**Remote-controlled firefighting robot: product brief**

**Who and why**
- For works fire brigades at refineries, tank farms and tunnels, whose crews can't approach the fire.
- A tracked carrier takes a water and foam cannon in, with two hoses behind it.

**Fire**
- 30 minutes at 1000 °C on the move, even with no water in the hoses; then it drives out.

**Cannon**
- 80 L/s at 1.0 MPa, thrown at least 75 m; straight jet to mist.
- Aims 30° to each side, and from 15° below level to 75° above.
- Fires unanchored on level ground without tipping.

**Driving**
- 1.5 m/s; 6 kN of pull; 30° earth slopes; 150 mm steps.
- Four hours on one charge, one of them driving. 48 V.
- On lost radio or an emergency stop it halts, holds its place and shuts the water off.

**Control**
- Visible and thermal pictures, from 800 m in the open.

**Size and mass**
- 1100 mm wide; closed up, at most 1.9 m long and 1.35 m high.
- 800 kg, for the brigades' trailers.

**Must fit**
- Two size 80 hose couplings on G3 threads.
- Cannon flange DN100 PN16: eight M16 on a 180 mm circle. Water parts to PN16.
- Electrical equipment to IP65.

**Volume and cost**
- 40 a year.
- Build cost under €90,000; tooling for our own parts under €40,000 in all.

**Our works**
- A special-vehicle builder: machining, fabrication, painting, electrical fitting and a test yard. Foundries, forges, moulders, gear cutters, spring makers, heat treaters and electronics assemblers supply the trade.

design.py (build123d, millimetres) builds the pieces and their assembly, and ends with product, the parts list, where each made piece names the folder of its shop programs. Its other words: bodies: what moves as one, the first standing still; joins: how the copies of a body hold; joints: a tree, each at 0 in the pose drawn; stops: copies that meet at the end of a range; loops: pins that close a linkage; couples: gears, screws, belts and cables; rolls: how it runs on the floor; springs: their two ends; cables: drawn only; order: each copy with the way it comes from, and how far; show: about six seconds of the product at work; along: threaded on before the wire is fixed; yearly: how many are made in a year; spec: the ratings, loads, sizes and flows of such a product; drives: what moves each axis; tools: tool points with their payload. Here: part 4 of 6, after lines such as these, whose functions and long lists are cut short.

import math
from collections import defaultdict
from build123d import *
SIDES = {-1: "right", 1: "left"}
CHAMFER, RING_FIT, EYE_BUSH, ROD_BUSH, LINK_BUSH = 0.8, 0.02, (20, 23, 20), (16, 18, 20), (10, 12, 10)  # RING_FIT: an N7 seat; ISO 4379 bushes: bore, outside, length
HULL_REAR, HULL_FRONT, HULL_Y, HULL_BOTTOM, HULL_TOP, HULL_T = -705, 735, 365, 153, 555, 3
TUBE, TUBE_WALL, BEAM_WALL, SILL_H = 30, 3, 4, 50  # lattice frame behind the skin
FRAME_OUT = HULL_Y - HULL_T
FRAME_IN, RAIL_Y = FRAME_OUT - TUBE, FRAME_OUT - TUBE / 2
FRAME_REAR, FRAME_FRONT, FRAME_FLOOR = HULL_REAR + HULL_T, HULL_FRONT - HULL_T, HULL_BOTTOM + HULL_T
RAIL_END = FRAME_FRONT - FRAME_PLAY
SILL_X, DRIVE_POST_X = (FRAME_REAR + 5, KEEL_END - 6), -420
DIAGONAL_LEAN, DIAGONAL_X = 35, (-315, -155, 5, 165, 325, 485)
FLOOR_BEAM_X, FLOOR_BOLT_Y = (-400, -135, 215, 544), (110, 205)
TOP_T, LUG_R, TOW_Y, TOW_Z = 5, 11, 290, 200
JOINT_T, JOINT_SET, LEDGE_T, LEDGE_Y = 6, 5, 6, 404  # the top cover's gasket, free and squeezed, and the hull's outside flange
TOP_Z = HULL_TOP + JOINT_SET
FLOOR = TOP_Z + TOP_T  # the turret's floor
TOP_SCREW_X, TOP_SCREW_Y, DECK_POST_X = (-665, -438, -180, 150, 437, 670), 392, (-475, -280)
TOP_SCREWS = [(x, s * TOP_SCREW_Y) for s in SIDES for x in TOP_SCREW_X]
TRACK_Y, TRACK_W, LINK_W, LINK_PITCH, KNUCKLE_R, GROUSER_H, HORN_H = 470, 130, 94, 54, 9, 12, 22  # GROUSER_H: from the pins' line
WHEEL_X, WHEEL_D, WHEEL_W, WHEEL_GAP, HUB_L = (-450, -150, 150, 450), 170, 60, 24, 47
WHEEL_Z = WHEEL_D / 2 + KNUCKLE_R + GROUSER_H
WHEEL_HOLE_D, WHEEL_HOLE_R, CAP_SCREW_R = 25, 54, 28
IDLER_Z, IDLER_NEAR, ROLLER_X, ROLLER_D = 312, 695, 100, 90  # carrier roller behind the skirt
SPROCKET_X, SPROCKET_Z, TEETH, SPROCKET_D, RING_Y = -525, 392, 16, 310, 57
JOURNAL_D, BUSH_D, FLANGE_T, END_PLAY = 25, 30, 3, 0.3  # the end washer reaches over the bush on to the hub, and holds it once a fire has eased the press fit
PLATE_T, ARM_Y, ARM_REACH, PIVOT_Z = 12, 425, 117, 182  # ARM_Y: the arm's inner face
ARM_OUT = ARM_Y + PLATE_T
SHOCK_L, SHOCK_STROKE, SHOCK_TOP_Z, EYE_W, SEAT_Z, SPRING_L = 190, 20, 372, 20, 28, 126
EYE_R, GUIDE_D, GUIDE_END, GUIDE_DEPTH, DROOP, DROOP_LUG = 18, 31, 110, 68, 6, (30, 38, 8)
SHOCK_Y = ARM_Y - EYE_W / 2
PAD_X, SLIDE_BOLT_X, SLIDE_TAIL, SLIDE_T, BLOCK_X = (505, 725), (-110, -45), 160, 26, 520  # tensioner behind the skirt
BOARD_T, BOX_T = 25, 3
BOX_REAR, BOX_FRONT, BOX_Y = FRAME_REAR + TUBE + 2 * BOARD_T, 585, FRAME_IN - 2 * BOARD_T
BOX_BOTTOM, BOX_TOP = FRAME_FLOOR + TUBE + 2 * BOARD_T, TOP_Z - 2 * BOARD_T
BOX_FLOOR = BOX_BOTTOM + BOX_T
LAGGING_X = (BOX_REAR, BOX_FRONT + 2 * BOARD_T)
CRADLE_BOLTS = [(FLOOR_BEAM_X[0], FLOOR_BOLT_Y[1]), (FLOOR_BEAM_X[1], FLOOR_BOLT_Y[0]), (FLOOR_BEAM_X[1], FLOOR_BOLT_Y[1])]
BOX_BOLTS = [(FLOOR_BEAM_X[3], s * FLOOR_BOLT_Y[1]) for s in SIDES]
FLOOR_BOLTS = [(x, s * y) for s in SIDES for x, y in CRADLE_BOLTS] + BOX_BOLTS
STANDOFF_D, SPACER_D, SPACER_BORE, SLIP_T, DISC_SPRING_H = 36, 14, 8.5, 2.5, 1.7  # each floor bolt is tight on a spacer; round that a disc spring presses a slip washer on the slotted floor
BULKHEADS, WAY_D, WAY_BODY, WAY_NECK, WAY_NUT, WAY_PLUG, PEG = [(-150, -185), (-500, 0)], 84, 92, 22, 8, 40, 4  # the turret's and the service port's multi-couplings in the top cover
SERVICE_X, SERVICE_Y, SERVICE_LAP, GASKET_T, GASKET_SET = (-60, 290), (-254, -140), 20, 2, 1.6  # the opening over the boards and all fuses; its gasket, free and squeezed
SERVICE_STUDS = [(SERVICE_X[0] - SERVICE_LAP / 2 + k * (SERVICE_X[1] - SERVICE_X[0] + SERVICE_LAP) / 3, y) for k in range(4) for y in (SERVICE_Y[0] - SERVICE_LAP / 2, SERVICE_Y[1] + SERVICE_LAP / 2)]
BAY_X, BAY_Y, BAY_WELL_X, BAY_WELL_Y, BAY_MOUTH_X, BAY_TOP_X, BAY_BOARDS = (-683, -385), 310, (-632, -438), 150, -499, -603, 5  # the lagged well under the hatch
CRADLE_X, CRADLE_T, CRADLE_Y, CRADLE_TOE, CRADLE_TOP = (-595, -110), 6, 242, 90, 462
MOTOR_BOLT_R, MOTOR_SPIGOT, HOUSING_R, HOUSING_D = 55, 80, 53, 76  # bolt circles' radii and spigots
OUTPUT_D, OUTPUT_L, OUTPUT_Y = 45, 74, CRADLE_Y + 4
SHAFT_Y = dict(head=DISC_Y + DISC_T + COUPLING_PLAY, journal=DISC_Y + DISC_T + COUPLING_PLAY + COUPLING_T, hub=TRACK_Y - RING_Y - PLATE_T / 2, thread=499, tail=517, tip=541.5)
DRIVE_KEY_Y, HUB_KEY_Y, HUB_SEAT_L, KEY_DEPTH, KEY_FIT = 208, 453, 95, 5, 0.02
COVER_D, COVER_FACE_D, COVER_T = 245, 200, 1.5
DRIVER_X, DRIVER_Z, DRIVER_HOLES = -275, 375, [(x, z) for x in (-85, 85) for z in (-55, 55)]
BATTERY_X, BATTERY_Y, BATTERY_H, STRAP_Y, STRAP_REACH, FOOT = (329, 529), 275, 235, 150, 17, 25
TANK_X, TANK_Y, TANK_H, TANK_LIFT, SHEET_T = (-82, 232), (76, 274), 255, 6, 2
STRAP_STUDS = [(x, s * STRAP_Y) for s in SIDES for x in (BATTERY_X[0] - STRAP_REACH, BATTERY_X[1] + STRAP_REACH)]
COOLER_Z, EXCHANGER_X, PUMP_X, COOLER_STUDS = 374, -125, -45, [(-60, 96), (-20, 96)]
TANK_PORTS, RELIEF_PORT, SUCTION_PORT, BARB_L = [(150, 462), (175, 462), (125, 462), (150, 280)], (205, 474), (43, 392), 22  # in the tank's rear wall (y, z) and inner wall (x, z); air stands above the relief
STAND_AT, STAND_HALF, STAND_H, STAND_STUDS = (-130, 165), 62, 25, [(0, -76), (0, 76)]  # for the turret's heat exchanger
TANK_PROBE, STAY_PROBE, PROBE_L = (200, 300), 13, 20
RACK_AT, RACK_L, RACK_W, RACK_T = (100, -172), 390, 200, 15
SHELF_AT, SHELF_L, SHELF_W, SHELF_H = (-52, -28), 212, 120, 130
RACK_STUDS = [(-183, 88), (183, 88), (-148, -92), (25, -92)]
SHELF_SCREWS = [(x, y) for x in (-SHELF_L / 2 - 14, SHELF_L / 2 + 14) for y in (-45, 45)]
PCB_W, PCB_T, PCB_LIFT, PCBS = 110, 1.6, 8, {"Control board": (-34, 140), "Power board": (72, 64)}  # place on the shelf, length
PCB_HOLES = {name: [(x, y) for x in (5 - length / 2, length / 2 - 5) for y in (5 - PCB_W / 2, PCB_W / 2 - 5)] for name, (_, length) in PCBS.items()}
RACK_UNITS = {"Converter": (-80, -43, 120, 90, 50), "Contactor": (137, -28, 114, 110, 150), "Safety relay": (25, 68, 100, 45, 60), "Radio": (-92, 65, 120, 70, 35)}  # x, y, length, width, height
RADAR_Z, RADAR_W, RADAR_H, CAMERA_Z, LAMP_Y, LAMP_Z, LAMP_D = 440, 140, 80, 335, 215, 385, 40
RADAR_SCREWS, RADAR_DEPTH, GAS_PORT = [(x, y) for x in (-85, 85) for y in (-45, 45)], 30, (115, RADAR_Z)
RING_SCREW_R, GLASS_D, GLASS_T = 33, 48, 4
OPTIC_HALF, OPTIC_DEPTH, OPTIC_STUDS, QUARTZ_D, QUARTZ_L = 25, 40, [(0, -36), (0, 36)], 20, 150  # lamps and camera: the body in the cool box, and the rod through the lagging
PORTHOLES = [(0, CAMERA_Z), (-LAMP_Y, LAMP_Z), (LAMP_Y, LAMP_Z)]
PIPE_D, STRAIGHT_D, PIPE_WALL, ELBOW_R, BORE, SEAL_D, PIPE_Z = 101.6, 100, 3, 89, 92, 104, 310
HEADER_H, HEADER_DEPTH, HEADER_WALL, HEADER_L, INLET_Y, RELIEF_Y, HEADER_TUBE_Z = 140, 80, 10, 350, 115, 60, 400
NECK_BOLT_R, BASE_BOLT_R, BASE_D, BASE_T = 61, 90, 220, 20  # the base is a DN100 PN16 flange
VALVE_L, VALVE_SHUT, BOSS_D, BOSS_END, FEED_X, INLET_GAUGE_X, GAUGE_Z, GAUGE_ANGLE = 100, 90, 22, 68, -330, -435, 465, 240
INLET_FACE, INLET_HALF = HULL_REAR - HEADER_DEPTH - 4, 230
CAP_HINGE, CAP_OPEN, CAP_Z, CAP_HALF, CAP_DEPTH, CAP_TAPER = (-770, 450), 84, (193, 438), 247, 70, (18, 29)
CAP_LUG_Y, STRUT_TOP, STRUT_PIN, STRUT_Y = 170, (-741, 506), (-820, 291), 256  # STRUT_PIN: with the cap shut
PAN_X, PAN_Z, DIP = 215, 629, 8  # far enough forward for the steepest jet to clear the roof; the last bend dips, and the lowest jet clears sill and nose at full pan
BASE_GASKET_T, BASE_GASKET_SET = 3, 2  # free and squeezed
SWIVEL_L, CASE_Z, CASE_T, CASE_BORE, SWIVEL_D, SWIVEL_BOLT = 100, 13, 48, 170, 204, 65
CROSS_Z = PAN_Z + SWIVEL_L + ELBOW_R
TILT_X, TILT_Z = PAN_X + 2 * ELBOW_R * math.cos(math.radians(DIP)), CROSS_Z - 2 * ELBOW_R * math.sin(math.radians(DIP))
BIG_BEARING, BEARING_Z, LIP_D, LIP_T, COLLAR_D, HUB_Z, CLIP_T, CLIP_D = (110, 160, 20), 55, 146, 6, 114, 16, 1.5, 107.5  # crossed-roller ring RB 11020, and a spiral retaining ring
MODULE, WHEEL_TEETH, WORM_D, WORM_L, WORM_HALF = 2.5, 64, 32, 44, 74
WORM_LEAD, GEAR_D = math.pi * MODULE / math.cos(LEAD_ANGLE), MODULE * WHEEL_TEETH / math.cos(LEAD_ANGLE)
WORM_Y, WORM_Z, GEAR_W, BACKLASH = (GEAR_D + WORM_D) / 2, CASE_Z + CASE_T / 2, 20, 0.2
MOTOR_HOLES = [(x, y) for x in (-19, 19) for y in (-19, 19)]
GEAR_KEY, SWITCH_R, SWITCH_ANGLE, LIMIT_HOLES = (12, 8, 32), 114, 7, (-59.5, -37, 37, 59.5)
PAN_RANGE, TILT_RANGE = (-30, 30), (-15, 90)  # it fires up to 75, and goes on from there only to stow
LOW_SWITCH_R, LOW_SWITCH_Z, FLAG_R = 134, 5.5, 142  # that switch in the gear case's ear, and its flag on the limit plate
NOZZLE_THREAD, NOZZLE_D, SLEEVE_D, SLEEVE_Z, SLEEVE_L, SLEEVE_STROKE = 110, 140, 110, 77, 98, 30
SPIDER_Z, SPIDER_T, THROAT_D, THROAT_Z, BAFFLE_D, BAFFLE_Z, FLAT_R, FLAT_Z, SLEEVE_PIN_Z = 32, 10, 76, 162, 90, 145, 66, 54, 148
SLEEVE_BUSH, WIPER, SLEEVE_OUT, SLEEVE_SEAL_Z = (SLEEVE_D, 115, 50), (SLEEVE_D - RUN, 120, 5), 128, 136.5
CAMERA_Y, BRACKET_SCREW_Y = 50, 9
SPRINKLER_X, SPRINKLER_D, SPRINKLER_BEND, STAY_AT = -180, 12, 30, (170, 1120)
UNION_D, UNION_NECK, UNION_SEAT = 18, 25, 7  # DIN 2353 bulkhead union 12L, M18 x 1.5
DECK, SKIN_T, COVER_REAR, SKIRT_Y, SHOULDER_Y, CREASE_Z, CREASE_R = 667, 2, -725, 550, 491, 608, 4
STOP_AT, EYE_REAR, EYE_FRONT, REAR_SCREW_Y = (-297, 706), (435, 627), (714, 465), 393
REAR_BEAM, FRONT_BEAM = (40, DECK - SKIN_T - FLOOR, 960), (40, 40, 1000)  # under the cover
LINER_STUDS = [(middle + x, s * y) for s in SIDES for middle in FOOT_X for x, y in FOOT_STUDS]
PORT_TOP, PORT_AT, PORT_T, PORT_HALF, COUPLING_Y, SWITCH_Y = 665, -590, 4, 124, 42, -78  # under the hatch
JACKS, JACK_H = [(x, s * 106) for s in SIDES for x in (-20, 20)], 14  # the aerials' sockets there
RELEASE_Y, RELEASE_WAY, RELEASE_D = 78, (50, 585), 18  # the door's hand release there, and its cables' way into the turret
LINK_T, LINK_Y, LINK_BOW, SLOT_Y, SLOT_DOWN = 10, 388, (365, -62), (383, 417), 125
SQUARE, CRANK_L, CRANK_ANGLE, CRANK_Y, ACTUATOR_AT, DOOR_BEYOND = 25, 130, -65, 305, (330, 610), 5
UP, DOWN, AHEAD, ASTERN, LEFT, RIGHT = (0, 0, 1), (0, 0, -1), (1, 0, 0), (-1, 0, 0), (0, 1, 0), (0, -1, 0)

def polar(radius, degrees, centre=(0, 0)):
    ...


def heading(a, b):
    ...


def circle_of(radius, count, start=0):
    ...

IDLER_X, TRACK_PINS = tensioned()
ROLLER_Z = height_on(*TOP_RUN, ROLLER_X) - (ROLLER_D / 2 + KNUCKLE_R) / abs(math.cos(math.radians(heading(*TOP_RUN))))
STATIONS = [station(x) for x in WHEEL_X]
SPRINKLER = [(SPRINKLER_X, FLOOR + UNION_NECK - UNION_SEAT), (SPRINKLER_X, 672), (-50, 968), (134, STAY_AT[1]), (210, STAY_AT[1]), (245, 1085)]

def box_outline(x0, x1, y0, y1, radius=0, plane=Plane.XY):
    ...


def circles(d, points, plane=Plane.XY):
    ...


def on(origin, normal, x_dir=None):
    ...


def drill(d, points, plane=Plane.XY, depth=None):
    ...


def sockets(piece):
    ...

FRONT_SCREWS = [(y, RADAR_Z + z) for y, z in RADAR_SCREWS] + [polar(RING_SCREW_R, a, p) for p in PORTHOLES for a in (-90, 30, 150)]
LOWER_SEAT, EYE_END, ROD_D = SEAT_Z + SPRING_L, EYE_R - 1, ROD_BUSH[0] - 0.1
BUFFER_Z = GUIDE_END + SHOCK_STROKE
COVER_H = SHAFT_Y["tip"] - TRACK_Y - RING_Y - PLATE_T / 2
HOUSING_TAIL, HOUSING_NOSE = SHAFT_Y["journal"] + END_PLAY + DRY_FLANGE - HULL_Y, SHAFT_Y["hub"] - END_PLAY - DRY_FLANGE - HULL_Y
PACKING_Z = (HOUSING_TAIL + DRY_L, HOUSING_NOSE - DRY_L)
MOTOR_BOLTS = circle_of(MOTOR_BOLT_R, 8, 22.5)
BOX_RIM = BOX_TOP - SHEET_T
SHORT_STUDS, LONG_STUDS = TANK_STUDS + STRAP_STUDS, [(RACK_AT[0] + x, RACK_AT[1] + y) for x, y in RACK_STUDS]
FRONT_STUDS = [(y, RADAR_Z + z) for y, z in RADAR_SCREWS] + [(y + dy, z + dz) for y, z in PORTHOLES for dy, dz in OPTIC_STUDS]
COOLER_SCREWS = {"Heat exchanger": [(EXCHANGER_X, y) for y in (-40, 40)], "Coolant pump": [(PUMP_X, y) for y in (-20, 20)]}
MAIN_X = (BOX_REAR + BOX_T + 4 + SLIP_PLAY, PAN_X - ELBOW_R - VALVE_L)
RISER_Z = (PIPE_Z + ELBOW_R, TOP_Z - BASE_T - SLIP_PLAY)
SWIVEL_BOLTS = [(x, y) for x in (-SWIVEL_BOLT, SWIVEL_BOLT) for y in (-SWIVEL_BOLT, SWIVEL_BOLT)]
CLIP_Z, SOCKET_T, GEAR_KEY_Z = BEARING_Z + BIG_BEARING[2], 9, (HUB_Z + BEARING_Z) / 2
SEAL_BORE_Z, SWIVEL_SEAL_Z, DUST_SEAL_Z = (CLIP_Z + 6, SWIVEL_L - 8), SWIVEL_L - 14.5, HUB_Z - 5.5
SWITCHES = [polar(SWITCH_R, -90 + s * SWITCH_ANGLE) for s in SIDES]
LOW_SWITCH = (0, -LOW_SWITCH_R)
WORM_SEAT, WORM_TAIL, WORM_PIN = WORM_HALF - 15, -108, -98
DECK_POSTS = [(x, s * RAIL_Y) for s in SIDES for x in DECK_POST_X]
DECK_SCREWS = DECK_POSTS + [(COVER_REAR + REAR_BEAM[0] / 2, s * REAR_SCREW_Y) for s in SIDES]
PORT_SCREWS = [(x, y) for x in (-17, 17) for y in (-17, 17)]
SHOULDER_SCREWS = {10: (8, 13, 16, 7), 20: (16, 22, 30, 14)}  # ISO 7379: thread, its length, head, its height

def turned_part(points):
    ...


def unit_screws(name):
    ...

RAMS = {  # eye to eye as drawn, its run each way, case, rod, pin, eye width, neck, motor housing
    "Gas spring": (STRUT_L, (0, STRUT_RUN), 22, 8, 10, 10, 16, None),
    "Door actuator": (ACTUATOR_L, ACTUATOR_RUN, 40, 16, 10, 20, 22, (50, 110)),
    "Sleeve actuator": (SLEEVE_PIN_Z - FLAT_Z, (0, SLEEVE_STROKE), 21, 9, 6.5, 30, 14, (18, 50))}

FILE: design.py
def make_handwheel():
    with BuildPart() as knob:
        with BuildSketch(Plane.XY.offset(24)):
            Circle(25)
            with PolarLocations(27, 6):
                Circle(8, mode=Mode.SUBTRACT)
        extrude(amount=12)
        extrude(circles(24, [(0, 0)]), amount=24)
        drill(12, [(0, 0)], Plane.XY.offset(20), 20)
        drill(4, [(0, 10)], Plane.XZ)
    return knob.part


def make_cannon_camera():
    with BuildPart() as camera:
        extrude(box_outline(-22, 22, 0, 45, 5, Plane.XZ.offset(30)), amount=-80)
        extrude(circles(34, [(0, 23)], Plane.XZ.offset(-50)), amount=-10)
        drill(5, [(d, 0) for d in (-10, 10)], on((0, 0, 0), (0, 0, -1)), 9)
        sockets("Cannon camera")
    return camera.part


def make_sprinkler_valve():
    with BuildPart() as valve:
        extrude(box_outline(-9, 9, -14, 14, 2), amount=62)
        extrude(circles(12, [(0, 0)]), amount=-11)
        extrude(circles(28, [(0, 28)], Plane.YZ), amount=45)
        sockets("Sprinkler valve")
    return valve.part


def make_spray_head():
    return turned_part([(SPRINKLER_D / 2, -12), (10, -12, 1), (10, 12), (5, 18), (1.5, 18), (4.5, 0), (SPRINKLER_D / 2, 0)])


# ---------------------------------------------------------------- where each copy stands, what holds it, and the order of assembly
# Every thread is set with ceramic thread lock, which also seals it, and cut edges are deburred
# The bush housings, the windows and the faces that slide as the hull grows are bedded in graphite jointing paste

PLACES, BODIES, SCREWS = defaultdict(list), defaultdict(list, chassis=[]), {}
ORDER, JOINS, JOINTS, LOOPS, STOPS, COUPLES, SPRINGS, DRIVES = ([] for _ in range(8))


def at(x, y, z, normal=UP, x_dir=None):
    return on((x, y, z), normal, x_dir).location


def upright(y, point=(0, 0), turn=0, flip=False):
    """For a plate drawn in the side view."""
    return Pos(point[0], y, point[1]) * Rot(0, 0, 180 * flip) * Rot(90, 0, 0) * Rot(0, 0, turn)


def outward(s, y, point, turn=0, way=1):
    """On side s, y from the middle, with z pointing outward (or inward)."""
    x, z = polar(1, turn)
    return at(point[0], s * y, point[1], (0, s * way, 0), (x, 0, z))


def toward(y, a, b):
    """With z from a to b in the side view, and y across the robot."""
    return Pos(a[0], y, a[1]) * Rot(0, 90 - heading(a, b), 0)


def lying(point, degrees):
    """With x rising by degrees in the side view."""
    return Pos(point[0], 0, point[1]) * Rot(0, -degrees, 0)


def spread(place, points, z=0):
    return [place * Pos(x, y, z) for x, y in points]


def z_of(place, sign=1):
    return tuple(round(sign * v, 4) for v in Plane(place).z_dir)


def xyz(point, y=0):
    return [point[0], y, point[1]]


def put(piece, place, body="chassis"):
    PLACES[piece].append(place)
    BODIES[body].append(name := f"{piece}-{len(PLACES[piece])}")
    return name


def join(kind, copies, *others):
    JOINS.extend([copy, other, kind] for copy in copies for other in others)


def bring(steps, copies, way=None, travel=0, **how):
    steps.append({"put": copies, **({"from": way, "travel": travel} if way else {}), **how})


def fit(steps, piece, places, way=None, travel=60, body="chassis", how={}, **joins):
    """One step of assembly: copies of a piece come from way to their places; joins are given as kind=[copies]."""
    copies = [put(piece, place, body) for place in (places if isinstance(places, list) else [places])]
    bring(steps, copies, way, travel, **how)
    for kind, others in joins.items():
        join(kind, copies, *others)
    return copies


def screw(steps, kind, d, length, places, body="chassis", beyond=()):
    """beyond: the further moves from the screw's place outward, where it is shut in."""
    places = places if isinstance(places, list) else [places]
    SCREWS[name := f"{kind} {'' if kind == 'Shoulder screw' else 'M'}{d}x{length}"] = kind, d, length
    travel = length + (SHOULDER_SCREWS[d][1] + 7 if kind == "Shoulder screw" else 2)
    if beyond:
        return fit(steps, name, places, body=body, how={"path": [list(z_of(places[0], travel)), *beyond]})
    return fit(steps, name, places, z_of(places[0]), travel, body)


def install(steps, name, group, way=None, travel=0, **how):
    """A group is built aside, then brought in as one."""
    steps.append({"group": name, "steps": group})
    bring(steps, ["@" + name], way, travel, **how)


def hinge(name, parent, child, point, axis=(0, 1, 0), **more):
    JOINTS.append({"name": name, "type": "hinge", "on": parent, "moves": child, "at": list(point), "axis": axis, **more})


def slide(name, parent, child, place, run, **more):
    JOINTS.append({"name": name, "type": "slide", "on": parent, "moves": child, "at": list(place.position), "axis": z_of(place), "range": list(run), **more})


def bearing(steps, name, place, way, travel, inner, outer):
    rings = put(name + " inner ring", place, inner), put(name + " outer ring", place, outer)
    bring(steps, list(rings), way, travel)
    return rings


def ram(steps, piece, name, place, parent, *path):
    """A gas spring or actuator: its case and its rod, which slides in it."""
    pair = [put(piece + " case", place, name + " case"), put(piece + " rod", place, name + " rod")]
    bring(steps, pair, path=path)
    hinge(name + " swing", parent, name + " case", place.position)
    slide(name, name + " case", name + " rod", place, RAMS[piece][1])
    STOPS.extend({"joint": name, "at": end, "between": pair} for end in RAMS[piece][1])
    return pair


def bush(steps, piece, y, point, body, eye):
    """A bush is pressed into an eye from outboard."""
    fit(steps, piece, upright(y, point), (0, math.copysign(1, y), 0), 30, body, press=eye)


def build_side_frame(s, belly, beams):
    steps, inboard, outboard, y = [], (0, -s, 0), (0, s, 0), s * RAIL_Y
    side = fit(steps, "Hull side", upright(s * (HULL_Y - HULL_T / 2)), weld=belly)
    post = lambda x: Location((x, y, 0), (0, -90, 0))
    sill = fit(steps, "Sill", Pos(0, y, FRAME_FLOOR + SILL_H / 2), inboard, weld=side + beams)
    posts = fit(steps, "Long post", [post(FRAME_REAR + TUBE / 2), post(DRIVE_POST_X)], inboard, weld=side + sill)
    rail = fit(steps, "Spring rail", Pos(0, y, SHOCK_TOP_Z), inboard, weld=side + posts[1:])
    middle = (FRAME_FLOOR + SILL_H + SHOCK_TOP_Z - TUBE / 2) / 2
    fit(steps, "Diagonal", [upright(y, (x, middle), 90 + DIAGONAL_LEAN, k % 2) for k, x in enumerate(DIAGONAL_X)], inboard, weld=sill + rail)
    short = fit(steps, "Short post", [post(ROLLER_X), post(RAIL_END - TUBE / 2)], inboard, weld=side + rail)
    top = fit(steps, "Top rail", Pos(0, y, HULL_TOP - TUBE / 2), inboard, weld=side + posts + short)
    fit(steps, "Cover flange", Location((0, 0, HULL_TOP - LEDGE_T / 2), (90 - 90 * s, 0, 0)), outboard, weld=side)
    fit(steps, "Drive ring", outward(s, FRAME_OUT - PLATE_T / 2, (SPROCKET_X, SPROCKET_Z)), inboard, weld=side + posts)
    fit(steps, "Pivot pin", [outward(s, HULL_Y, st[0]) for st in STATIONS], outboard, weld=side + sill)
    fit(steps, "Spring boss", [outward(s, HULL_Y, st[3]) for st in STATIONS], outboard, weld=side + rail)
    fit(steps, "Droop lug", [at(x, s * HULL_Y, z - SHOULDER_SCREWS[EYE_BUSH[0]][2] / 2 - DROOP, UP, (s, 0, 0)) for x, z in (st[2] for st in STATIONS)], outboard, weld=side)
    fit(steps, "Roller pin", outward(s, HULL_Y, (ROLLER_X, ROLLER_Z)), outboard, weld=side + short[:1])
    pad = fit(steps, "Tensioner pad", upright(s * (HULL_Y + PLATE_T / 2), (0, IDLER_Z)), outboard, weld=side)
    fit(steps, "Jack block", at(BLOCK_X, s * (HULL_Y + PLATE_T + SLIDE_T / 2), IDLER_Z, AHEAD, (0, 0, -s)), outboard, weld=pad)
    install(ORDER, f"{SIDES[s]} frame", steps, outboard, 200)
    return top


def build_hull():
    belly = fit(ORDER, "Hull belly", Pos())
    beams = fit(ORDER, "Floor beam", [Location((x, 0, FRAME_FLOOR + TUBE / 2), (0, 0, 90)) for x in FLOOR_BEAM_X], UP, 450, weld=belly)
    for x, beam in zip(FLOOR_BEAM_X, beams):
        fit(ORDER, "Thread bush M8", spread(Pos(), [p for p in FLOOR_BOLTS if p[0] == x], FRAME_FLOOR + TUBE), UP, 400, weld=[beam])
    fit(ORDER, "Thread bush M5", spread(at(HULL_FRONT, 0, 0, AHEAD), FRONT_SCREWS), ASTERN, 20, weld=belly)
    rails = [rail for s in SIDES for rail in build_side_frame(s, belly, beams)]
    fit(ORDER, "Cross tube", Location((FRAME_REAR + TUBE / 2, 0, TOW_Z), (0, 0, 90)), UP, 400, weld=belly + ["Sill-1", "Sill-2"])  # takes the tow lugs' pull
    fit(ORDER, "Cross tube", Location((FRAME_REAR + TUBE / 2, 0, HEADER_TUBE_Z), (0, 0, 90)), UP, 400, weld=belly + ["Long post-1", "Long post-3"])  # the two take the jet's and the hoses' pull from the header
    cross = fit(ORDER, "Cross tube", [Location((x, 0, HULL_TOP - TUBE / 2), (0, 0, 90)) for x in (FRAME_REAR + TUBE / 2, FRAME_FRONT - TUBE / 2)], UP, weld=belly + rails)
    steps, x = [], HULL_REAR - HEADER_DEPTH / 2
    header = fit(steps, "Header", Location((x, 0, PIPE_Z), (0, 0, -90)), weld=belly)
    for s in SIDES:
        fit(steps, "Header end", outward(s, HEADER_L / 2, (x, PIPE_Z)), (0, s, 0), weld=header)
    fit(steps, "Header neck", at(HULL_REAR, 0, PIPE_Z, AHEAD), AHEAD, weld=header)
    nipples = fit(steps, "Inlet nipple", [at(HULL_REAR - HEADER_DEPTH, s * INLET_Y, PIPE_Z, ASTERN) for s in SIDES], ASTERN, weld=header)
    install(ORDER, "header", steps, ASTERN, 120)
    steps = []
    box = fit(steps, "Inlet box", Pos(), weld=belly + nipples)
    for s in SIDES:
        fit(steps, "Inlet box side", upright(s * (INLET_HALF - SKIN_T / 2)), (0, s, 0), weld=box + belly)
    fit(steps, "Cap lug", [upright(s * CAP_LUG_Y, CAP_HINGE) for s in SIDES], UP, weld=box)
    install(ORDER, "inlet box", steps, ASTERN, 150)
    fit(ORDER, "Strut lug", [upright(s * (STRUT_Y - LINK_T / 2), STRUT_TOP, 90) for s in SIDES], ASTERN, weld=belly)
    fit(ORDER, "Tow lug", [upright(s * TOW_Y, (HULL_REAR, TOW_Z), flip=True) for s in SIDES], ASTERN, weld=belly)
    return beams, cross


def layers(piece, place, start, count, backing, way=UP, travel=450, **how):
    """Boards cemented one on another; place(v) is a board's place with its middle plane at v."""
    for k in range(abs(count)):
        backing = fit(ORDER, piece, place(start + math.copysign((k + 0.5) * BOARD_T, count)), way, travel, how=how, glue=backing)
    return backing


def floor_bolts(points, spacer, floor, length):
    """The bolt clamps spacer and standoff to the hull. The floor is held by the disc spring's 2.8 kN alone, and slips at 0.6 kN a bolt."""
    z = BOX_BOTTOM + floor
    fit(ORDER, spacer, spread(Pos(), points, BOX_BOTTOM), UP, 20)
    for piece, height in (("Slip washer", SLIP_T), ("Floor spring", DISC_SPRING_H), ("Floor washer", 3)):
        fit(ORDER, piece, spread(Pos(), points, z), UP, 10)
        z += height
    screw(ORDER, "Cap screw", 8, length, spread(Pos(), points, z))


def build_enclosure(beams, cross):
    across = lambda x: at(x, 0, 0, AHEAD)
    layers("Rear insulation", across, FRAME_REAR + TUBE, 2, cross[:1], None, path=[[70, 0, 0], [0, 0, 450]])
    floor = layers("Floor insulation", lambda z: Pos(0, 0, z), FRAME_FLOOR + TUBE, 2, beams)
    fit(ORDER, "Ceramic standoff", spread(Pos(), FLOOR_BOLTS, FRAME_FLOOR + TUBE), UP, 400)
    for s in SIDES:
        layers("Side insulation", upright, s * FRAME_IN, -2 * s, floor)
    layers("Nose insulation", across, LAGGING_X[1], 2, layers("Front insulation", across, BOX_FRONT, 2, floor))
    steps = []
    tub = fit(steps, "Inner tub", Pos())
    fit(steps, "Tub rear", across(BOX_REAR + BOX_T / 2), ASTERN, weld=tub)
    front = fit(steps, "Tub front", across(BOX_FRONT - BOX_T / 2), AHEAD, weld=tub)
    fit(steps, "Short stud", [at(BOX_FRONT, y, z, ASTERN) for y, z in FRONT_STUDS], AHEAD, press=front)
    fit(steps, "Short stud", spread(Pos(), SHORT_STUDS, BOX_BOTTOM), DOWN, press=tub)
    fit(steps, "Long stud", spread(Pos(), LONG_STUDS, BOX_BOTTOM), DOWN, press=tub)
    install(ORDER, "inner box", steps, UP, 400)
    floor_bolts(BOX_BOLTS, "Tub spacer", BOX_T, 70)
    return tub


def build_stores(tub):
    floor, steps = Pos(0, 0, BOX_FLOOR), []
    hood = fit(steps, "Tank hood", floor)
    trough = fit(steps, "Tank trough", floor, DOWN, 260, weld=hood)
    fit(steps, "Tank wall", floor * upright(TANK_Y[1] - SHEET_T / 2), LEFT, weld=hood + trough)
    fit(steps, "Hose barb", [at(TANK_X[0], y, z, ASTERN) for y, z in TANK_PORTS], ASTERN, weld=hood)
    fit(steps, "Relief valve", at(TANK_X[0], *RELIEF_PORT, ASTERN), ASTERN, weld=hood)
    fit(steps, "Hose barb", at(SUCTION_PORT[0], TANK_Y[0], SUCTION_PORT[1], RIGHT), RIGHT, weld=trough)
    fit(steps, "Weld stud", spread(floor, COOLER_STUDS, TANK_H), UP, weld=hood)
    fit(steps, "Thread bush M6", well := at(TANK_X[0], *TANK_PROBE, ASTERN), ASTERN, weld=hood)
    fit(steps, "Temperature probe", well, ASTERN, 15)
    install(ORDER, "cold store", steps, UP, 350)
    fit(ORDER, "Battery pad", [floor * upright(s * (BATTERY_Y + BOX_Y - BOX_T) / 2) for s in SIDES], UP, 300, glue=tub)
    fit(ORDER, "Battery", floor, UP, 350)
    fit(ORDER, "Battery strap", [floor * Location((x, y, 0), (0, 0, 180 * (x > BATTERY_X[1]))) for x, y in STRAP_STUDS], UP, 350)
    fit(ORDER, "Nut M6", spread(floor, SHORT_STUDS, SHEET_T), UP, 30)
    rack, steps, shelf = Pos(*RACK_AT, BOX_FLOOR + RACK_T), [], []
    fit(steps, "Cold plate", rack)
    for name in RACK_UNITS:
        fit(steps, name, rack, UP)
        screw(steps, "Cap screw", 5, 12, spread(rack, unit_screws(name), 3))
    install(ORDER, "electronics", steps, UP, 350)
    fit(ORDER, "Nut M6", spread(rack, RACK_STUDS), UP, 30)
    top = fit(shelf, "Board shelf", stand := rack * Pos(*SHELF_AT))
    for name, (middle, _) in PCBS.items():
        board = stand * Pos(middle, 0, SHELF_H + PCB_LIFT)
        fit(shelf, "Board standoff", spread(board, PCB_HOLES[name], -PCB_LIFT - SHEET_T), DOWN, 20, press=top)
        fit(shelf, name, board, UP)
        screw(shelf, "Cap screw", 3, 8, spread(board, PCB_HOLES[name], PCB_T))
    install(ORDER, "board shelf", shelf, UP, 350)
    screw(ORDER, "Cap screw", 5, 12, spread(stand, SHELF_SCREWS, SHEET_T))


def o_ring(steps, place, body="chassis", size="98x3.5", travel=30):
    fit(steps, "O ring " + size, place, z_of(place), travel, body)


def build_main_pipe():
    """The sprinkler is fed ahead of the main valve, so it sprays with the cannon shut off. One pressure sensor sits on each side of that valve."""
    steps, flange, middle = [], at(BOX_REAR + BOX_T, 0, PIPE_Z, AHEAD), Pos(MAIN_X[1] + VALVE_L / 2, 0, PIPE_Z)
    main = fit(steps, "Main pipe", at(MAIN_X[0], 0, PIPE_Z, AHEAD, UP))
    fit(steps, "Pipe flange", flange, ASTERN, weld=main)
    bring(steps, valve := [put("Main valve", middle), put("Main valve disc", middle, "valve disc")], AHEAD, 60)
    join("weld", valve[:1], *main)
    elbow = fit(steps, "Elbow", at(MAIN_X[1] + VALVE_L, 0, PIPE_Z, AHEAD, UP), AHEAD, weld=valve[:1])
    riser = fit(steps, "Riser pipe", Location((PAN_X, 0, RISER_Z[0]), (0, 0, GAUGE_ANGLE)), UP, weld=elbow)
    fit(steps, "Riser flange", Pos(PAN_X, 0, TOP_Z), UP, weld=riser)
    feed, inlet = (at(x, 0, PIPE_Z + BOSS_END, UP, ASTERN) for x in (FEED_X, INLET_GAUGE_X))
    gauge = at(*polar(BOSS_END, GAUGE_ANGLE, (PAN_X, 0)), GAUGE_Z, (*polar(1, GAUGE_ANGLE), 0), UP)
    for piece, port, pipe in (("Sprinkler valve", feed, main), ("Pressure sensor", gauge, riser), ("Pressure sensor", inlet, main)):
        fit(steps, "Pipe boss", port, z_of(port), 30, weld=pipe)
        fit(steps, piece, port, z_of(port), 15)
    o_ring(steps, flange * Pos(0, 0, -11) * Rot(180, 0, 0))
    install(ORDER, "main pipe", steps, path=[[20, 0, 0], [0, 0, 400]])
    for s in SIDES:
        screw(ORDER, "Cap screw", 8, 30, spread(flange, [p for p in circle_of(NECK_BOLT_R, 6) if s * p[0] > 0], 14), beyond=[[0, s * 50, 0], [0, 0, 400]])
    hinge("valve", "chassis", "valve disc", middle.position, UP, range=[0, VALVE_SHUT])
    # The brake is the actuator's self-locking gear
    DRIVES.append({"joint": "valve", "by": valve, "rated": 60, "peak": 90, "speed": 18, "brake": True})


def build_cooler():
    steps = []
    fit(steps, "Cooler bracket", Pos())
    for name, points in COOLER_SCREWS.items():
        fit(steps, name, Pos(0, 0, COOLER_Z), UP, 130)
        screw(steps, "Cap screw", 5, 10, [at(x, y, COOLER_Z - SHEET_T, DOWN) for x, y in points])
    fit(steps, "Branch valve", Pos(0, 0, COOLER_Z), RIGHT, 15)
    install(ORDER, "cooler", steps, UP, 250)
    fit(ORDER, "Nut M6", spread(Pos(), COOLER_STUDS, BOX_FLOOR + TANK_H + SHEET_T), UP, 30)


SPROCKET = (SPROCKET_X, SPROCKET_Z)
SPROCKET_TURN = heading(SPROCKET, TRACK_PINS[0])


def key_place(shaft, radius, z):
    return shaft * at(radius - KEY_DEPTH, 0, z, AHEAD)

def build_drive(s):
    """Motor and cradle stand in the cool box; shaft and bushes are a cartridge in the hot hull. The coupling between them needs no lining up."""
    name, out, back, steps, inner = f"{SIDES[s]} sprocket", (0, s, 0), (0, -s, 0), [], []
    fixed, turning = (lambda y: outward(s, y, SPROCKET)), (lambda y: outward(s, y, SPROCKET, SPROCKET_TURN))
    fit(steps, f"{SIDES[s].title()} cradle", Pos())
    motor = [put("Drive motor", fixed(CRADLE_Y)), put("Drive output", turning(CRADLE_Y), name)]
    bring(steps, motor, back, 200)
    screw(steps, "Cap screw", 10, 25, spread(fixed(CRADLE_Y + CRADLE_T), MOTOR_BOLTS))
    hub = fit(inner, "Coupling hub", turning(0), body=name)
    fit(inner, "Drive key", place := key_place(turning(0), OUTPUT_D / 2, DRIVE_KEY_Y), z_of(place), 20, name, press=hub)
    install(steps, f"{name} coupling", inner, out, 90)
    driver = (DRIVER_X, DRIVER_Z)
    fit(steps, "Servo driver", outward(s, CRADLE_Y, driver), UP, 180)
    screw(steps, "Cap screw", 6, 14, spread(outward(s, CRADLE_Y + CRADLE_T, driver), DRIVER_HOLES))
    install(ORDER, f"{name} drive", steps, UP, 350)
    floor_bolts([(x, s * y) for x, y in CRADLE_BOLTS], "Cradle spacer", BOX_T + CRADLE_T, 75)
    fit(ORDER, "Coupling disc", turning(0), out, 130, name)
    steps = []
    housing = fit(steps, "Bush housing", fixed(HULL_Y))
    fit(steps, "Dry bush", fixed(HULL_Y + HOUSING_TAIL), back, press=housing)
    fit(steps, "Graphite packing", fixed(HULL_Y + PACKING_Z[0]), out, 70)
    fit(steps, "Dry bush", outward(s, HULL_Y + HOUSING_NOSE, SPROCKET, way=-1), out, press=housing)
    shaft = fit(steps, "Drive shaft", turning(0), back, 260, name)
    fit(steps, "Hub key", place := key_place(turning(0), 20, HUB_KEY_Y), z_of(place), 20, name, press=shaft)
    install(ORDER, f"{name} cartridge", steps, out, 130)
    screw(ORDER, "Hex screw", 8, 25, spread(fixed(HULL_Y), circle_of(HOUSING_R, 6), 10))
    steps = []
    hub = fit(steps, "Sprocket hub", turning(SHAFT_Y["hub"]), body=name)
    rings = [fit(steps, "Sprocket ring", turning(TRACK_Y + k * RING_Y), (0, k * s, 0), 30, name, weld=hub)[0] for k in SIDES]
    install(ORDER, name, steps, out, 160)
    fit(ORDER, "Shaft nut", turning(SHAFT_Y["hub"] + HUB_SEAT_L), out, 60, name)
    fit(ORDER, "Sprocket cover", turning(SHAFT_Y["tip"] - COVER_H), out, 30, name)
    screw(ORDER, "Button screw", 8, 16, turning(SHAFT_Y["tip"] + COVER_T), name)
    hinge(name, "chassis", name, xyz(SPROCKET, s * TRACK_Y))
    # 9.5 N m at 80 A through 50:1 at 94%: 6.4 kN from both tracks up to 0.87 m/s, then 3 kW each up to 1.5 m/s. The peak takes 135 A
    DRIVES.append({"joint": name, "by": motor, "rated": 445, "peak": 750, "speed": 625, "brake": True})
    return rings


def end_screw(place, body):
    fit(ORDER, "End washer", place, z_of(place), 20, body)
    screw(ORDER, "Hex screw", 10, 20, place * Pos(0, 0, 3), body)


def build_wheel(s, name, point, parent, piece="Road wheel"):
    steps, out, place = [], (0, s, 0), outward(s, TRACK_Y, point)
    wheel = fit(steps, piece, place, body=name)
    fit(steps, "Pivot bush", place * Pos(0, 0, -HUB_L / 2), (0, -s, 0), 60, name, press=wheel)
    install(ORDER, name, steps, out, 120)
    end_screw(place * Pos(0, 0, (HUB_L + END_PLAY) / 2), parent)
    if piece == "Road wheel":
        fit(ORDER, "Hub cap", place * Pos(0, 0, HUB_L / 2), out, 30, name)
        screw(ORDER, "Button screw", 5, 10, spread(place, circle_of(CAP_SCREW_R, 4), HUB_L / 2 + 4), name)
    hinge(name, parent, name, xyz(point, s * TRACK_Y))
    return name, wheel[0]


def build_suspension(s, k):
    pivot, way, eye, top, swing = STATIONS[k]
    arm, guide, rod, out, back = *(f"{SIDES[s]} {word} {k + 1}" for word in ("arm", "spring guide", "spring rod")), (0, s, 0), (0, -s, 0)
    steps, shock, plunger, axis, axle = [], [], [], toward(s * SHOCK_Y, top, eye), (WHEEL_X[k], WHEEL_Z)
    plate = fit(steps, "End arm" if k in (0, 3) else "Middle arm", upright(s * (ARM_Y + PLATE_T / 2), pivot, flip=way < 0), body=arm)
    hub = fit(steps, "Arm hub", outward(s, ARM_OUT - HUB_L, pivot), back, 30, arm, weld=plate)
    fit(steps, "Wheel axle", outward(s, ARM_OUT, axle), out, 30, arm, weld=plate)
    fit(steps, "Pivot bush", outward(s, ARM_OUT - HUB_L, pivot), back, 60, arm, press=hub)
    upper = fit(shock, "Spring guide", axis, body=guide)
    for depth in (1.5, 0.5):
        fit(shock, "Rod bush", axis * Pos(0, 0, GUIDE_END - depth * (ROD_BUSH[2] + 1)), z_of(axis), 50, guide, press=upper)
    fit(shock, "Spring sleeve", axis * Pos(0, 0, SEAT_Z - 8), z_of(axis), 140, guide, weld=upper)
    spring = fit(shock, "Suspension spring", axis * Pos(0, 0, SEAT_Z), z_of(axis), 140, guide)
    lower = fit(plunger, "Spring rod", axis, body=rod)
    buffer = fit(plunger, "Spring buffer", axis * Pos(0, 0, BUFFER_Z), z_of(axis, -1), 100, rod, press=lower)
    install(shock, rod, plunger, z_of(axis), 100)
    bush(shock, "Eye bush", s * SHOCK_Y, top, guide, upper)
    bush(shock, "Eye bush", s * SHOCK_Y, eye, rod, lower)
    install(steps, guide, shock, back, 80)
    screw(steps, "Shoulder screw", EYE_BUSH[0], EYE_W, outward(s, ARM_Y - EYE_W - 0.25, eye, way=-1), arm)
    fit(steps, "Thin nut M16", outward(s, ARM_OUT, eye, heading(axle, eye) + 30), out, 20, arm)
    install(ORDER, arm, steps, out, 200)
    end_screw(outward(s, ARM_OUT + END_PLAY / 2, pivot), "chassis")
    screw(ORDER, "Shoulder screw", EYE_BUSH[0], EYE_W, outward(s, ARM_Y + 0.25, top))
    hinge(arm, "chassis", arm, xyz(pivot, s * ARM_Y), (0, -way, 0), range=[0, swing])
    hinge(guide, "chassis", guide, axis.position)
    slide(rod, guide, rod, axis, (-SHOCK_STROKE, 0))
    LOOPS.append({"between": [rod, arm], "at": xyz(eye, s * SHOCK_Y), "axis": [0, 1, 0]})
    SPRINGS.append({"copy": spring[0], "from": [guide, list((axis * Pos(0, 0, SEAT_Z)).position)], "to": [rod, list((axis * Pos(0, 0, LOWER_SEAT)).position)]})
    STOPS.append({"joint": arm, "at": swing, "between": buffer + upper})
    return arm, axle


def build_running_gear(s, rings):
    side, out, steps, idler = SIDES[s], (0, s, 0), [], (IDLER_X, IDLER_Z)
    arms = [build_suspension(s, k) for k in range(len(STATIONS))]
    wheels = [build_wheel(s, f"{side} wheel {k + 1}", axle, arm) for k, (arm, axle) in enumerate(arms)]
    face = HULL_Y + PLATE_T + SLIDE_T
    plate = fit(steps, "Idler slide", upright(s * (face - SLIDE_T / 2), idler))
    fit(steps, "Idler axle", outward(s, face, idler), out, 30, weld=plate)
    install(ORDER, f"{side} tensioner", steps, out, 200)
    bolts = [outward(s, face, (round(IDLER_X) + x, IDLER_Z)) for x in SLIDE_BOLT_X]
    fit(ORDER, "Washer M12", bolts, out, 20)
    screw(ORDER, "Hex screw", 12, 40, [p * Pos(0, 0, 2.5) for p in bolts])
    jack = lambda x: at(x, s * (face - SLIDE_T / 2), IDLER_Z, ASTERN)
    fit(ORDER, "Thin nut M12", jack(BLOCK_X - PLATE_T / 2), out, 40)
    screw(ORDER, "Hex screw", 12, 80, jack(IDLER_X - SLIDE_TAIL - 80))
    wheels += [build_wheel(s, f"{side} idler", idler, "chassis"), build_wheel(s, f"{side} roller", (ROLLER_X, ROLLER_Z), "chassis", "Carrier roller")]
    track = fit(ORDER, "Track", Pos(0, s * TRACK_Y), how={"in_place": "wound"})[0]
    COUPLES.extend({"follows": name, "drive": f"{side} sprocket", "between": [wheel, rings[k % 2]], "belt": track} for k, (name, wheel) in enumerate(wheels))
    # 0 is the ride height; a wheel over a hollow sinks as far as the track's slack and the droop lug let it
    STOPS.extend({"joint": arm, "at": 0, "between": [wheel, track]} for (arm, _), (_, wheel) in zip(arms, wheels))


def build_front_sensors():
    """All four stand in the cool box and touch nothing hot; the bow carries only their windows."""
    for piece, (y, z) in zip(("Front camera", "Lamp", "Lamp"), PORTHOLES):
        place = at(HULL_FRONT, y, z, AHEAD)
        fit(ORDER, piece, inside := at(BOX_FRONT - BOX_T, y, z, AHEAD, RIGHT if y > 0 else LEFT), how={"path": [[-QUARTZ_L - 15, 0, 0], [0, 0, 300]]})
        fit(ORDER, "Nut M6", [inside * at(*stud, -3, DOWN) for stud in OPTIC_STUDS], how={"path": [[-OPTIC_DEPTH - 20, 0, 0], [0, 0, 300]]})
        fit(ORDER, "Porthole glass", place, AHEAD)
        fit(ORDER, "Window ring", place, AHEAD)
        screw(ORDER, "Cap screw", 5, 16, spread(place, circle_of(RING_SCREW_R, 3, -90), 8))
    place = at(HULL_FRONT, 0, RADAR_Z, AHEAD)
    fit(ORDER, "Radar", inside := at(BOX_FRONT - BOX_T, 0, RADAR_Z, AHEAD), how={"path": [[-15, 0, 0], [0, 0, 200]]})
    fit(ORDER, "Nut M6", [inside * at(x, y, -3, DOWN) for x, y in RADAR_SCREWS], ASTERN, 12)
    fit(ORDER, "Radar window", place, AHEAD)
    fit(ORDER, "Radar frame", place * Pos(0, 0, 3), AHEAD)
    screw(ORDER, "Cap screw", 5, 12, spread(place, RADAR_SCREWS, 6))


def build_top_cover(tub):
    """The lid lies on the tub's rim, held down through its insulation.
    To reach battery and drives, the cannon is unbolted, three bulkhead nuts and the flange's twelve screws are undone, and the cover lifts off by its four eyes with turret, door and red cover on it."""
    steps, floor, port = [], Pos(0, 0, FLOOR), Pos(PORT_AT, 0, PORT_TOP)
    lid = fit(ORDER, "Tub lid", Pos(0, 0, BOX_RIM), UP, 100, rests=tub)
    fit(ORDER, "Bulkhead socket", spread(floor, BULKHEADS), UP)
    fit(ORDER, "Sprinkler union", union := floor * Pos(SPRINKLER_X, 0), UP)
    layers("Lid insulation", lambda z: Pos(0, 0, z), BOX_TOP, 2, lid, travel=100)
    fit(ORDER, "Cover gasket", Pos(0, 0, HULL_TOP), UP, 100, glue=["Top rail-1", "Top rail-2"])
    cover = fit(steps, "Top cover", Pos(0, 0, TOP_Z))
    fit(steps, "Cover stud", spread(Pos(), SERVICE_STUDS + LINER_STUDS, TOP_Z), DOWN, 25, press=cover)  # clinched in laser-cut holes, which place the service cover and the liner's door pivots
    fit(steps, "Weld nut M8", spread(floor, TOP_SCREWS), UP, 20, weld=cover)
    fit(steps, "Weld stud", spread(floor, DECK_POSTS) + spread(floor * Pos(*STAND_AT), STAND_STUDS), UP, 20, weld=cover)
    rear = fit(steps, "Rear beam", Location((COVER_REAR + REAR_BEAM[0] / 2, 0, FLOOR + REAR_BEAM[1] / 2), (0, 0, -90)), UP, weld=cover)
    fit(steps, "Thread bush M6", spread(Pos(), DECK_SCREWS[-2:], DECK - SKIN_T), UP, 25, weld=rear)
    fit(steps, "Thread bush M16", [at(COVER_REAR, s * EYE_REAR[0], EYE_REAR[1], ASTERN) for s in SIDES], ASTERN, 45, weld=rear)
    front = fit(steps, "Front beam", Location((EYE_FRONT[0], 0, FLOOR + FRONT_BEAM[1] / 2), (0, 0, 90)), UP, weld=cover)
    fit(steps, "Thread bush M16", [Pos(EYE_FRONT[0], s * EYE_FRONT[1], FLOOR + FRONT_BEAM[1]) for s in SIDES], UP, 45, weld=front)
    fit(steps, "Actuator lug", [upright(s * (CRANK_Y + LINK_T / 2), ACTUATOR_AT) for s in SIDES], UP, weld=cover)
    bracket = fit(steps, "Port bracket", Pos(), UP, weld=cover)
    fit(steps, "Chiller coupling", spread(port, [(0, s * COUPLING_Y) for s in SIDES]), UP, weld=bracket)
    fit(steps, "Charging socket", port, UP)
    screw(steps, "Cap screw", 4, 8, spread(port, PORT_SCREWS, 3))
    fit(steps, "Aerial socket", spread(port, JACKS), UP, 30)
    for piece, y in (("Main switch", SWITCH_Y), ("Door release", RELEASE_Y)):
        fit(steps, piece, port * Pos(0, y), UP, 50)
        fit(steps, "Panel nut", port * at(0, y, -PORT_T, DOWN), how={"path": [[0, 0, -45], [100, 0, 0], [0, 0, 100]]})
    install(ORDER, "top cover", steps, UP, 100)
    for s in SIDES:
        below = [at(x, s * TOP_SCREW_Y, HULL_TOP - LEDGE_T, DOWN) for x in TOP_SCREW_X]
        fit(ORDER, "Floor washer", below, (0, s, 0), 200)
        screw(ORDER, "Cap screw", 8, 30, [place * Pos(0, 0, 3) for place in below])
    fit(ORDER, "Union nut", union, UP, 30)
    for piece in ("Bulkhead nut", "Bulkhead plug"):
        fit(ORDER, piece, spread(floor, BULKHEADS), UP, 30)
    fit(ORDER, "Deck post", spread(floor, DECK_POSTS), UP, 20)
    steps, stand = [], floor * Pos(*STAND_AT)
    fit(steps, "Cooler stand", stand)
    fit(steps, "Heat exchanger", unit := stand * Pos(-EXCHANGER_X, 0, STAND_H), UP, 30)
    screw(steps, "Cap screw", 5, 10, [unit * at(x, y, -SHEET_T, DOWN) for x, y in COOLER_SCREWS["Heat exchanger"]])
    install(ORDER, "turret cooler", steps, UP, 60)
    fit(ORDER, "Nut M6", spread(stand, STAND_STUDS, SHEET_T), UP, 30)
    boards = layers("Bay foot insulation", lambda z: Pos(0, 0, z), FLOOR, 1, cover, travel=200)
    boards = layers("Bay insulation", lambda z: Pos(0, 0, z), FLOOR + BOARD_T, BAY_BOARDS - 1, boards, travel=200)
    for k, piece in enumerate(("Bay channel insulation", "Bay top insulation"), BAY_BOARDS):
        boards = layers(piece, lambda z: Pos(0, 0, z), FLOOR + k * BOARD_T, 1, boards, travel=60)


def build_service_cover():
    """It goes on last, through the open door, so both boards and every fuse are changed with the robot whole."""
    steps, seat, way_out = [], Pos(0, 0, FLOOR + GASKET_SET), [[0, 0, 54], [300, 0, 0], [0, 0, 70], [700, 0, 0]]
    fit(ORDER, "Service gasket", Pos(0, 0, FLOOR), how={"path": way_out})
    backing = fit(steps, "Service cover", seat)
    for k in range(2):
        backing = fit(steps, "Service insulation", seat * Pos(0, 0, -(k + 0.5) * BOARD_T), DOWN, glue=backing)
    install(ORDER, "service cover", steps, path=way_out)
    for place in spread(seat, SERVICE_STUDS, HULL_T):
        fit(ORDER, "Nut M6", place, how={"path": way_out})


def build_swivel(steps, name, place, spindle, body):
    """Everything between a spindle (on body) and its socket (on the waterway)."""
    way, along, worm = z_of(place), lambda z: place * Pos(0, 0, z), name + " worm"
    o_ring(steps, along(DUST_SEAL_Z), body, "108x3.5", 100)
    fit(steps, "Swivel cover", place, way, 100, "waterway")
    fit(steps, "Gear key", key := key_place(place, BIG_BEARING[0] / 2, GEAR_KEY_Z), z_of(key), 30, body, press=spindle)
    wheel = fit(steps, "Worm wheel", place, way, 90, body)
    case = fit(steps, "Gear case", place, way, 90, "waterway")
    inner, outer = bearing(steps, "Swivel bearing", along(BEARING_Z), way, 50, body, "waterway")
    join("press", [inner], *spindle)
    fit(steps, "Circlip", along(CLIP_Z), way, 30, body)
    o_ring(steps, along(SWIVEL_SEAL_Z), body)
    fit(steps, "Grease nipple", nipple := place * at(0, WORM_Y + 25, WORM_Z, LEFT), z_of(nipple), 10, "waterway")
    axis = place * at(0, WORM_Y, WORM_Z, AHEAD, (0, -1, 0))
    screwed = fit(steps, "Worm", axis, z_of(axis, -1), 160, worm, {"lead": WORM_LEAD, "at": list(axis.position)})
    for k in SIDES:
        end = axis * Rot(90 - 90 * k, 0, 0)
        rings = bearing(steps, "Worm bearing", end * Pos(0, 0, WORM_SEAT), z_of(end), 60, worm, "waterway")
        join("press", rings[:1], *screwed)
        join("press", rings[1:], *case)
        if k > 0:
            motor = [put("Swivel motor", end * Pos(0, 0, WORM_HALF), "waterway"), put("Swivel motor shaft", end * Pos(0, 0, WORM_HALF), worm)]
            bring(steps, motor, z_of(end), 30)
        else:
            cap = fit(steps, "Worm cap", end * Pos(0, 0, WORM_HALF), z_of(end), 45, "waterway")
            fit(steps, "Lip seal", end * Pos(0, 0, WORM_HALF + 1), z_of(end), 45, "waterway", press=cap)
        screw(steps, "Cap screw", 4, 12, spread(end, MOTOR_HOLES, WORM_HALF + 6), "waterway")
    knob = axis * Rot(180, 0, 0) * Pos(0, 0, -WORM_PIN - 10)
    fit(steps, "Handwheel", knob, z_of(knob), 30, worm)
    fit(steps, "Handwheel pin", pin := knob * at(0, 12, 10, (0, -1, 0)), z_of(pin, -1 if name == "pan" else 1), 30, worm, press=screwed)
    fit(steps, "Proximity switch", spread(place, SWITCHES, 9), way, 65, "waterway")
    fit(steps, "Switch nut", spread(place, SWITCHES, CASE_Z + CASE_T), way, 20, "waterway")
    hinge(worm, "waterway", worm, axis.position, z_of(axis))
    COUPLES.append({"follows": worm, "drive": name, "ratio": -WHEEL_TEETH, "between": screwed + wheel})
    # 5 N m at 250 rpm through the 64:1 worm at 40%; the brake is the self-locking worm
    DRIVES.append({"joint": name, "by": motor, "rated": 128, "peak": 250, "speed": 23, "brake": True})
    return outer


def build_spindle(steps, place, turn, holes, body):
    """The heads of two bolts in the limit plate pass 1 under the proximity switches at the ends of the range."""
    spindle = fit(steps, "Spindle", place, body=body)
    fit(steps, "Limit plate", plate := place * Location((0, 0, 1), (0, 0, turn)), z_of(place, -1), 20, body, weld=spindle)
    return spindle, spread(plate, [polar(SWITCH_R, a) for a in holes], 3)


def limit_bolts(steps, places, body):
    screw(steps, "Hex screw", 6, 10, places, body)
    fit(steps, "Nut M6", [place * at(0, 0, -3, DOWN) for place in places], z_of(places[0], -1), 12, body)


def build_nozzle(nozzle):
    steps, bracket, jet = [], [], z_of(nozzle)
    body = fit(steps, "Nozzle body", nozzle, body="barrel")
    fit(steps, "Spider", nozzle * Pos(0, 0, SPIDER_Z), z_of(nozzle, -1), 50, "barrel")
    fit(steps, "Baffle stem", nozzle, jet, 200, "barrel")
    fit(steps, "Lock nut M12", nozzle * Location((0, 0, SPIDER_Z), (180, 0, 0)), z_of(nozzle, -1), 40, "barrel")
    fit(steps, "Baffle", nozzle, jet, 40, "barrel")
    install(ORDER, "nozzle", steps, jet, 60)
    steps, back = [], z_of(nozzle, -1)
    sleeve = fit(steps, "Nozzle sleeve", nozzle, body="sleeve")
    o_ring(steps, nozzle * Pos(0, 0, SLEEVE_SEAL_Z), "sleeve", "109x3.5", 50)
    fit(steps, "Sleeve bush", nozzle * Pos(0, 0, SLEEVE_Z + WIPER[2] + SLEEVE_BUSH[2] / 2), back, 70, "sleeve", press=sleeve)
    fit(steps, "Sleeve wiper", nozzle * Pos(0, 0, SLEEVE_Z), back, 20, "sleeve", press=sleeve)
    install(ORDER, "sleeve", steps, jet, 140)
    top, width = nozzle * at(FLAT_R, 0, FLAT_Z, AHEAD), RAMS["Sleeve actuator"][5]
    for s in (1, -1):
        pair = [put("Sleeve actuator " + part, nozzle * Pos(0, s * (FLAT_R + width / 2), FLAT_Z), on_body) for part, on_body in (("case", "barrel"), ("rod", "sleeve"))]
        pins = [nozzle * at(0, s * (FLAT_R + width), z, (0, s, 0)) for z in (FLAT_Z, SLEEVE_PIN_Z)]
        bring(ORDER, pair, z_of(pins[0]), 50)
        for pin, on_body in zip(pins, ("barrel", "sleeve")):
            screw(ORDER, "Button screw", 6, width + 10, pin, on_body)
    fit(bracket, "Camera bracket", top, body="barrel")
    for s, piece in zip(SIDES, ("Cannon camera", "Thermal camera")):
        fit(bracket, piece, top * Pos(s * CAMERA_Y, 0, 4), z_of(top), 30, "barrel")
        screw(bracket, "Button screw", 5, 10, [top * at(s * CAMERA_Y + d, 0, 0, DOWN) for d in (-10, 10)], "barrel")
    install(ORDER, "cameras", bracket, z_of(top), 80)
    screw(ORDER, "Cap screw", 6, 10, spread(top, [(s * BRACKET_SCREW_Y, 0) for s in SIDES], 4), "barrel")
    slide("nozzle", "barrel", "sleeve", nozzle, (0, SLEEVE_STROKE))
    STOPS.extend([{"joint": "nozzle", "at": 0, "between": sleeve + body}, {"joint": "nozzle", "at": SLEEVE_STROKE, "between": pair}])
    DRIVES.append({"joint": "nozzle", "by": pair, "rated": 400, "peak": 600, "speed": 8, "brake": True})


NOZZLE = at(TILT_X + ELBOW_R, 0, TILT_Z, AHEAD, UP)


def build_cannon():
    pan, dipped = at(PAN_X, 0, PAN_Z, UP, LEFT), lying((PAN_X, CROSS_Z), -DIP)
    tilt = dipped * at(2 * ELBOW_R, ELBOW_R, 0, LEFT, ASTERN)
    steps, base, left = [], Pos(PAN_X, 0, FLOOR + BASE_GASKET_SET), (0, 1, 0)
    spindle, limits = build_spindle(steps, pan, -90, LIMIT_HOLES[1:3], "chassis")
    fit(steps, "Cannon base", base, DOWN, weld=spindle)
    limit_bolts(steps, limits, "chassis")
    o_ring(steps, base * Location((0, 0, -TOP_T - BASE_GASKET_SET - 8), (180, 0, 0)))
    fit(ORDER, "Base gasket", Pos(PAN_X, 0, FLOOR), UP)
    install(ORDER, "cannon base", steps, UP, 100)
    screw(ORDER, "Hex screw", 16, 45, spread(base, circle_of(BASE_BOLT_R, 8, 22.5), BASE_T))
    pan_ring = build_swivel(ORDER, "pan", pan, spindle, "chassis")
    steps, far = [], ELBOW_R + SWIVEL_L
    last = pan_socket = fit(steps, "Swivel socket", pan, body="waterway")
    for piece, place, way in (("Elbow", at(PAN_X, 0, CROSS_Z - ELBOW_R, UP, left), UP), ("Cross pipe", at(PAN_X, ELBOW_R, CROSS_Z, left), left), ("Elbow", dipped * at(0, far, 0, left, AHEAD), left),
                              ("Elbow", dipped * at(ELBOW_R, far + ELBOW_R, 0, AHEAD, RIGHT), AHEAD), ("Swivel socket", tilt, AHEAD)):
        last = fit(steps, piece, place, way, 150, "waterway", weld=last)
    install(ORDER, "waterway", steps, UP, 100)
    screw(ORDER, "Cap screw", 8, 65, spread(pan, SWIVEL_BOLTS, CASE_Z + CASE_T + SOCKET_T), "waterway")
    steps = []
    spindle, limits = build_spindle(steps, tilt, -90 + sum(TILT_RANGE) / 2, LIMIT_HOLES[::3], "barrel")
    elbow = fit(steps, "Elbow", at(TILT_X, ELBOW_R, TILT_Z, (0, -1, 0), AHEAD), (0, -1, 0), 60, "barrel", weld=spindle)
    fit(steps, "Nozzle nipple", NOZZLE, AHEAD, 40, "barrel", weld=elbow)
    limit_bolts(steps, limits, "barrel")
    o_ring(steps, NOZZLE * Pos(0, 0, 9.5), "barrel", "108x3.5")
    tilt_ring = build_swivel(steps, "tilt", tilt, spindle, "barrel")
    fit(steps, "Low-tilt switch", tilt * Pos(*LOW_SWITCH, LOW_SWITCH_Z), left, 65, "waterway")
    fit(steps, "Switch nut", tilt * Pos(*LOW_SWITCH, CASE_Z + CASE_T), left, 20, "waterway")
    install(ORDER, "barrel", steps, path=[[0, -40, 0], [400, 0, 0]])
    screw(ORDER, "Cap screw", 8, 65, spread(tilt, SWIVEL_BOLTS, CASE_Z + CASE_T + SOCKET_T), "waterway")
    join("press", [pan_ring], *pan_socket)
    join("press", [tilt_ring], *last)
    hinge("pan", "chassis", "waterway", pan.position, UP, range=PAN_RANGE)
    hinge("tilt", "waterway", "barrel", (TILT_X, 0, TILT_Z), (0, -1, 0), range=TILT_RANGE)
    steps = []
    pipe = fit(steps, "Sprinkler pipe", Pos(), crimp=["Sprinkler union-1"])
    fit(steps, "Compression nut", Pos(SPRINKLER_X, 0, FLOOR + UNION_NECK), DOWN, 30)
    install(ORDER, "sprinkler", steps, UP, 160)
    fit(ORDER, "Spray head", head := toward(0, SPRINKLER[-1], polar(1, heading(*SPRINKLER[-2:]), SPRINKLER[-1])), z_of(head), 20, crimp=pipe)
